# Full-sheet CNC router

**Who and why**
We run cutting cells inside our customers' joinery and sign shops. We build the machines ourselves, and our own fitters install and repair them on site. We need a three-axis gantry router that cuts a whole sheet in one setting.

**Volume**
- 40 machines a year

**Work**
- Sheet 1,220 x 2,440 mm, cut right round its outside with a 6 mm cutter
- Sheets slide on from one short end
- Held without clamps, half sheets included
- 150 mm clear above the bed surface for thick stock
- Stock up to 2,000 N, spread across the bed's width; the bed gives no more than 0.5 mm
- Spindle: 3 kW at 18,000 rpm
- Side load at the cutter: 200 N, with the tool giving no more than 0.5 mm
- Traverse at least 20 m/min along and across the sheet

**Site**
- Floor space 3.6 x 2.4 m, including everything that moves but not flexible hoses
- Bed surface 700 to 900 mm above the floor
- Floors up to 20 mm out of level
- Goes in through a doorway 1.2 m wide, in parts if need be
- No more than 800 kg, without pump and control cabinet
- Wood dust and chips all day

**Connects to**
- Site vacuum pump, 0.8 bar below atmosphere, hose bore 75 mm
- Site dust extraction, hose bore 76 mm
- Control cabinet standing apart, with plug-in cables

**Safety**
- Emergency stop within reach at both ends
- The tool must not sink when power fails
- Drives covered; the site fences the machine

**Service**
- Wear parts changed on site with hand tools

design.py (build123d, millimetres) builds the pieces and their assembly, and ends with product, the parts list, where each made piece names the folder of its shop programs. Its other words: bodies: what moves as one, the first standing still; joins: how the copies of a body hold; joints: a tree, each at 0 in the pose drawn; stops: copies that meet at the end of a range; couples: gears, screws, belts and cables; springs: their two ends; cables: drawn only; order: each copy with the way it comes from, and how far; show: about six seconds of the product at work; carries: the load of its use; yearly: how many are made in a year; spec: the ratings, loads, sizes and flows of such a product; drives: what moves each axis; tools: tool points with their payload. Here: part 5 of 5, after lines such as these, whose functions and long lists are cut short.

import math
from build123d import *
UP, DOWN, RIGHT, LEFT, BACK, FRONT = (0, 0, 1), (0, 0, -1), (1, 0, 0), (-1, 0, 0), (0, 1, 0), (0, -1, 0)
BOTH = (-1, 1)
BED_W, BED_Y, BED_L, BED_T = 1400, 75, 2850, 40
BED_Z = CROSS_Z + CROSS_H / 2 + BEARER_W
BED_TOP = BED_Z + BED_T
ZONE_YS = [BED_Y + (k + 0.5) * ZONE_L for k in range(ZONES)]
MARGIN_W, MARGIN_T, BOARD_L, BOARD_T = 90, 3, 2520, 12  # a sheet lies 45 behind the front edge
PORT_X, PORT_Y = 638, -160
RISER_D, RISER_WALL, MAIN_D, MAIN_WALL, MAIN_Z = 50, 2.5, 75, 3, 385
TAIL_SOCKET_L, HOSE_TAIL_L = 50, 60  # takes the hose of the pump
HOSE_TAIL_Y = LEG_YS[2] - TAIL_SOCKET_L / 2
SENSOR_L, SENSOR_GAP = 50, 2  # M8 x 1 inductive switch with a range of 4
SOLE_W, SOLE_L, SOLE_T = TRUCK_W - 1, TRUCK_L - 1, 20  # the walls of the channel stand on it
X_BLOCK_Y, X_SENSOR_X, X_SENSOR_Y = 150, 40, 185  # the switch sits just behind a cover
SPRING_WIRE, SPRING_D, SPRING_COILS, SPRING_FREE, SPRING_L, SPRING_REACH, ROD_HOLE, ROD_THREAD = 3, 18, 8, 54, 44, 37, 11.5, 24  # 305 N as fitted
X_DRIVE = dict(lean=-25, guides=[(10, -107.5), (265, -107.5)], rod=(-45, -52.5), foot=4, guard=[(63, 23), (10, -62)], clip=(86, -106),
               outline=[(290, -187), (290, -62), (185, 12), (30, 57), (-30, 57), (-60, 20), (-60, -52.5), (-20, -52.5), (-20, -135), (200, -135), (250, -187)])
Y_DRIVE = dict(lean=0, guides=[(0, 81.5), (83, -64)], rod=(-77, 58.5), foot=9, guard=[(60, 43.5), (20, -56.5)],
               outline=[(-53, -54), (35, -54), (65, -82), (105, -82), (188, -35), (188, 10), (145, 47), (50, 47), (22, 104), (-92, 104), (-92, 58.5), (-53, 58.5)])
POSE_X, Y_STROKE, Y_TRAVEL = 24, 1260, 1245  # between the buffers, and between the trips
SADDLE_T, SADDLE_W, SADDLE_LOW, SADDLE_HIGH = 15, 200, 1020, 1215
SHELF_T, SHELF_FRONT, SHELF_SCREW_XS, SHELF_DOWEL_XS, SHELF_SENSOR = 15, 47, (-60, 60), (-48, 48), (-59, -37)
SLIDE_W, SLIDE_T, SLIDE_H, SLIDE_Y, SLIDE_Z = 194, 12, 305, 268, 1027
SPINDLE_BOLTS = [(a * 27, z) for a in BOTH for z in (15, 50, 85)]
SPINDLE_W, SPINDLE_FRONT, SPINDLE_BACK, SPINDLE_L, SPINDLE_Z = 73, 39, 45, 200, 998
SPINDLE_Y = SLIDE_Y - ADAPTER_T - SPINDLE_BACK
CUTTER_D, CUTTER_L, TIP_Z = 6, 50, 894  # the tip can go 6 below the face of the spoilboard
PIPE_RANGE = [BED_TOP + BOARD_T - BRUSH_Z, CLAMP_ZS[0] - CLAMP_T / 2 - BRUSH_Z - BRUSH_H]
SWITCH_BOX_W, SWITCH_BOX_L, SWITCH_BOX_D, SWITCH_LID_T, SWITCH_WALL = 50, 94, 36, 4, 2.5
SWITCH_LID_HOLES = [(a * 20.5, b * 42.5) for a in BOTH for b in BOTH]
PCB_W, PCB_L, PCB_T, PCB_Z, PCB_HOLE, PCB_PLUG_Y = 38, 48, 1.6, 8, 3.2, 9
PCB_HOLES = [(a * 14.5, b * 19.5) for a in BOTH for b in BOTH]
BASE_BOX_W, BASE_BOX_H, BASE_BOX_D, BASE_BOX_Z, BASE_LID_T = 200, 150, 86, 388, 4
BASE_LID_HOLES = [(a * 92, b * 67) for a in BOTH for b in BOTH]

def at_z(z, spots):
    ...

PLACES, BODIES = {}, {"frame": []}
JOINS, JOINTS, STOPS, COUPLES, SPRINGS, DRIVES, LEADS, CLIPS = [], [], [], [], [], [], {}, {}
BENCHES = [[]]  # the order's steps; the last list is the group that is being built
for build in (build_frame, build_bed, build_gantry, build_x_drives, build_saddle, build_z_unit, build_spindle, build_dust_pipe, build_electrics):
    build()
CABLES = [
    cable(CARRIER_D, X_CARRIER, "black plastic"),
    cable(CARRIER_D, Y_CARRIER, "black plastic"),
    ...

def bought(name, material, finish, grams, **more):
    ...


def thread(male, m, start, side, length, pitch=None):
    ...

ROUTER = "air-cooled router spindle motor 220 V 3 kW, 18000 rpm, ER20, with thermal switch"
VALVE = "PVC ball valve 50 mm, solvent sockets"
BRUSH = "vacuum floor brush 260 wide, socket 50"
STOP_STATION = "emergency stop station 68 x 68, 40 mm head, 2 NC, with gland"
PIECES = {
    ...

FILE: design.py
    "Home switch": bought("inductive proximity sensor M8 x 1, 24 V, PNP, 4 mm on all metals", "brass", "nickel", 20, threads=[thread(True, 8, (0, 0, 0), UP, SENSOR_L, 1)]),
    "Spindle housing": bought(ROUTER, "aluminium", "aluminium", 1600, threads=[thread(False, 6, (x, SPINDLE_BACK, SLIDE_Z - SPINDLE_Z + z), FRONT, 12) for x, z in SPINDLE_BOLTS]),
    "Spindle stator": bought(ROUTER, "laminated steel", "copper", 1850),
    "Spindle nose": bought(ROUTER, "steel", "blackened steel", 580),
    "Spindle cowl": bought(ROUTER, "PA6", "#3d434d plastic", 50),
    "Spindle plug": bought(ROUTER, "zinc alloy", "nickel", 160),
    "Spindle rating plate": bought(ROUTER, "aluminium", "#4a545e paint", 2.5),
    "Spindle cap": bought(ROUTER, "PA6", "black plastic", 0.4),
    "Spindle screw": bought(ROUTER, "steel", "blackened steel", 0.5),
    "Spindle nose bearings": bought(ROUTER, "bearing steel", "steel", 150),
    "Spindle tail bearings": bought(ROUTER, "bearing steel", "steel", 60),
    "Spindle shaft": bought(ROUTER, "steel", "ground steel", 1450),
    "Collet": bought(ROUTER, "spring steel", "steel", 40),
    "Collet nut": bought(ROUTER, "steel", "blackened steel", 75),
    "Cutter": bought("carbide-tipped router bit 6 x 50, two flutes, hardened", "tool steel", "grey steel", 10),
    "Brush head": bought(BRUSH, "ABS", "#70757b plastic", 160),
    "Bristles": bought(BRUSH, "PA6", "black plastic", 30),
    "Dust elbow": bought("PVC reducing elbow 50 x 76", "PVC", "white plastic", 130),
    "Dust hose": bought("corrugated extraction hose, bore 76", "TPU", "#8b9096 plastic", 230),
    "Hose clip": bought("worm drive hose clip 70 to 90", "stainless steel 304", "stainless steel", 30),
    "Zone flange": bought("PVC tank connector with spigot 50", "PVC", "#aab1b7 plastic", 72),
    "Rubber coupling": bought("rubber pipe coupling sleeve 50, 60 long", "rubber EPDM", "black rubber", 48),
    "Coupling clip": bought("worm drive hose clip 50 to 70", "stainless steel 304", "stainless steel", 26),
    "Hose tail": bought("PVC hose tail 75 with solvent socket", "PVC", "#c2cad1 plastic", 185),
    "Pipe strap": bought("two-hole pipe strap 86, band 25 x 2", "steel", "zinc steel", 106),
    "Zone gasket": bought("self-adhesive EPDM foam cord 6 x 6", "foam", "black rubber", 25),
    "Tee": bought("PVC reducing tee 75 x 50", "PVC", "#c2cad1 plastic", 450),
    "End tee": bought("PVC tee 75 with reducer to 50", "PVC", "#c2cad1 plastic", 720),
    "Manifold plug": bought("PVC end plug 75", "PVC", "#c2cad1 plastic", 90),
    "Valve body": bought(VALVE, "PVC", "#c2cad1 plastic", 260),
    "Valve handle": bought(VALVE, "PVC", "#8e2026 plastic", 110),
    "Carrier end": bought("end bracket of a closed cable carrier 42 x 42, with strain relief", "PA6", "black plastic", 28),
    "X carrier": bought("closed cable carrier (energy chain) 42 x 42, link pitch 30, bend radius 250, 84 links", "PA6", "black plastic", 1600),
    "Y carrier": bought("closed cable carrier (energy chain) 42 x 42, link pitch 30, bend radius 100, 46 links", "PA6", "black plastic", 880),
    "Switch box": bought("ABS enclosure 94 x 50 x 40 with brass inserts, drilled", "ABS", "white plastic", 48,
                         threads=[thread(False, 3, p, DOWN, 8) for p in at_z(SWITCH_BOX_D, SWITCH_LID_HOLES)] + [thread(False, 3, p, DOWN, 6) for p in at_z(PCB_Z, PCB_HOLES)]),
    "Switch box lid": bought("lid of ABS enclosure 94 x 50", "ABS", "white plastic", 18),
    "Base box": bought("die-cast enclosure 200 x 150 x 88, drilled", "aluminium A380", "white paint", 700, threads=[thread(False, 4, p, DOWN, 12) for p in at_z(BASE_BOX_D, BASE_LID_HOLES)]),
    "Base box lid": bought("lid of die-cast enclosure 200 x 150", "aluminium A380", "white paint", 320),
    "Motor cable clip": bought("cushioned steel loop clamp for a cable of 8, hole 5.3", "steel", "zinc steel", 5.8),
    "Spindle cable clip": bought("cushioned steel loop clamp for a cable of 11, hole 5.3", "steel", "black rubber", 6.9),
    "Lead tie": bought("cable tie on adhesive base 20 x 20, for a cable of 5", "PA6", "black plastic", 1.4),
    "Earth lug": bought("ring terminal M5 for the earth wire, 4 mm2", "copper", "tin", 1.6),
    "Grommet": bought("rubber grommet 5 x 7", "rubber", "black rubber", 0.3),
    "Loom grommet": bought("slit rubber grommet 42 that grips eight cables", "rubber", "black rubber", 7),
    "Lead grommet": bought("rubber grommet 3 x 7", "rubber", "black rubber", 0.3),
    "Lead sleeve": bought("rubber grommet 3 x 9, for a wall of 12", "rubber", "black rubber", 1.1),
    "Stop base": bought(STOP_STATION, "ABS", "grey plastic", 71),
    "Stop lid": bought(STOP_STATION, "ABS", "yellow plastic", 54),
    "Stop button": bought(STOP_STATION, "PA6", "red plastic", 14),
}
PIECES["Sole plate"]["threads"] = [thread(False, 8, (X_SENSOR_X, X_SENSOR_Y, 0), UP, SOLE_T, 1)]
PIECES["Saddle rear"]["threads"] = [thread(False, 8, (0, 0, 0), BACK, SADDLE_T, 1)]
PIECES["Switch holder"]["threads"] = [thread(False, 8, (0, 0, 0), UP, SHELF_T, 1)]
PIECES["X swing plate"]["threads"] = [thread(False, 8, (*X_DRIVE["rod"], 0), BACK, ROD_THREAD)]
PIECES["Y swing plate"]["threads"] = [thread(False, 8, (*Y_DRIVE["rod"], 0), BACK, ROD_THREAD)]

SHEET_W, SHEET_L, SHEET_Y = 1220, 2440, BED_Y + 45
SHEET_XS = [SHEET_Y + SHEET_L / 2 - SPINDLE_Y + s * (SHEET_L + CUTTER_D) / 2 for s in BOTH]
SHEET_YS = [s * (SHEET_W + CUTTER_D) / 2 - POSE_X for s in BOTH]

product = {
    "name": "Full-sheet gantry CNC router",
    "yearly": 40,
    "pieces": PIECES,
    "bodies": BODIES,
    "joins": JOINS,
    "joints": JOINTS,
    "stops": STOPS,
    "couples": COUPLES,
    "springs": SPRINGS,
    "drives": DRIVES,
    "tools": [{"on": "Cutter-1", "at": [POSE_X, SPINDLE_Y, TIP_Z], "payload_kg": 1}],
    # The cabinet stands apart, with the isolator and a breaker or fuse for each rail; its cables plug into the base box on the left middle leg.
    # 48 V, 20 A supply: chopper drivers of 5.5 A peak (3.9 A rms) a phase for the left X, right X and Y motor and of 4.2 A for Z, on screened cables with four cores of 1 mm2.
    # 220 V three-phase, 11 A from the inverter, which has a brake resistor: the spindle, through the M23 socket, on a screened cable of 4 x 1.5 mm2 with a pair for its thermal switch.
    # Earth: the cabinet's own conductor of 10 mm2 is bolted to the M8 terminal beside the base box (EN 61800-5-1); the leading pin of the M23 socket is a second way.
    # The spindle has the fourth core of its cable; wires of 4 mm2 join frame, beam and saddle, on toothed washers.
    # 24 V, 2 A supply: two switch boards, each on a screened 4 x 0.25 mm2 cable. The beam's board takes the two X switches, the saddle's the Y and Z switch; each switch has its own input.
    # 24 V, 0.3 A from the Z driver's brake output: the Z brake, on a further pair in its motor's cable. There are no encoders.
    # 24 V from the safety relay: both stop buttons in series on two channels. The relay drops the contactor of the 48 V supply at once, and the Z brake closes.
    # It has the inverter brake the spindle in 2 s, and its delayed contacts drop the inverter's contactor after 3 s (stop category 1). The vacuum stays on.
    "cables": CABLES,
    "order": BENCHES[0],
    "show": [
        {"move": {"dust pipe.turn": 90}, "seconds": 0.5},
        {"move": {"X gantry": SHEET_XS[0], "Y carriage": SHEET_YS[0], "dust pipe.slide": PIPE_RANGE[0] + 2, "spindle": 720}, "seconds": 0.8},
        {"move": {"Z slide": BED_TOP + BOARD_T - TIP_Z, "spindle": 1440}, "seconds": 0.6},
        {"move": {"X gantry": SHEET_XS[1], "spindle": 2880}, "seconds": 1.5},
        {"move": {"Y carriage": SHEET_YS[1], "spindle": 3960}, "seconds": 0.9},
        {"move": {"X gantry": SHEET_XS[0], "spindle": 5400}, "seconds": 1.5},
        {"move": {"Y carriage": SHEET_YS[0], "spindle": 6480}, "seconds": 0.9},
        {"move": {"Z slide": 60, "dust pipe.slide": 0, "spindle": 7200}, "seconds": 0.6},
        {"move": {"X gantry": 0, "Y carriage": 0, "Z slide": 0, "dust pipe.turn": 0}, "seconds": 0.7},
    ],
    "carries": [{"on": ["Spoilboard-1"], "newtons": 2000}],
    "spec": {
        "grams": 625000,
        "loads": [{"on": "Collet nut-1", "newtons": 200, "way": RIGHT}],
        "flows": [{"of": "air", "bar": 0.8, "in": [PORT_X, ZONE_YS[-1] + PORT_Y, BED_Z], "out": [PORT_X, HOSE_TAIL_Y + TAIL_SOCKET_L + HOSE_TAIL_L / 2, MAIN_Z], "bore": 32,
                   "open": {"zone valve 4": 0}, "shut": {"zone valve 4": 90}}],  # the vacuum of one zone; the others are alike
    },
}
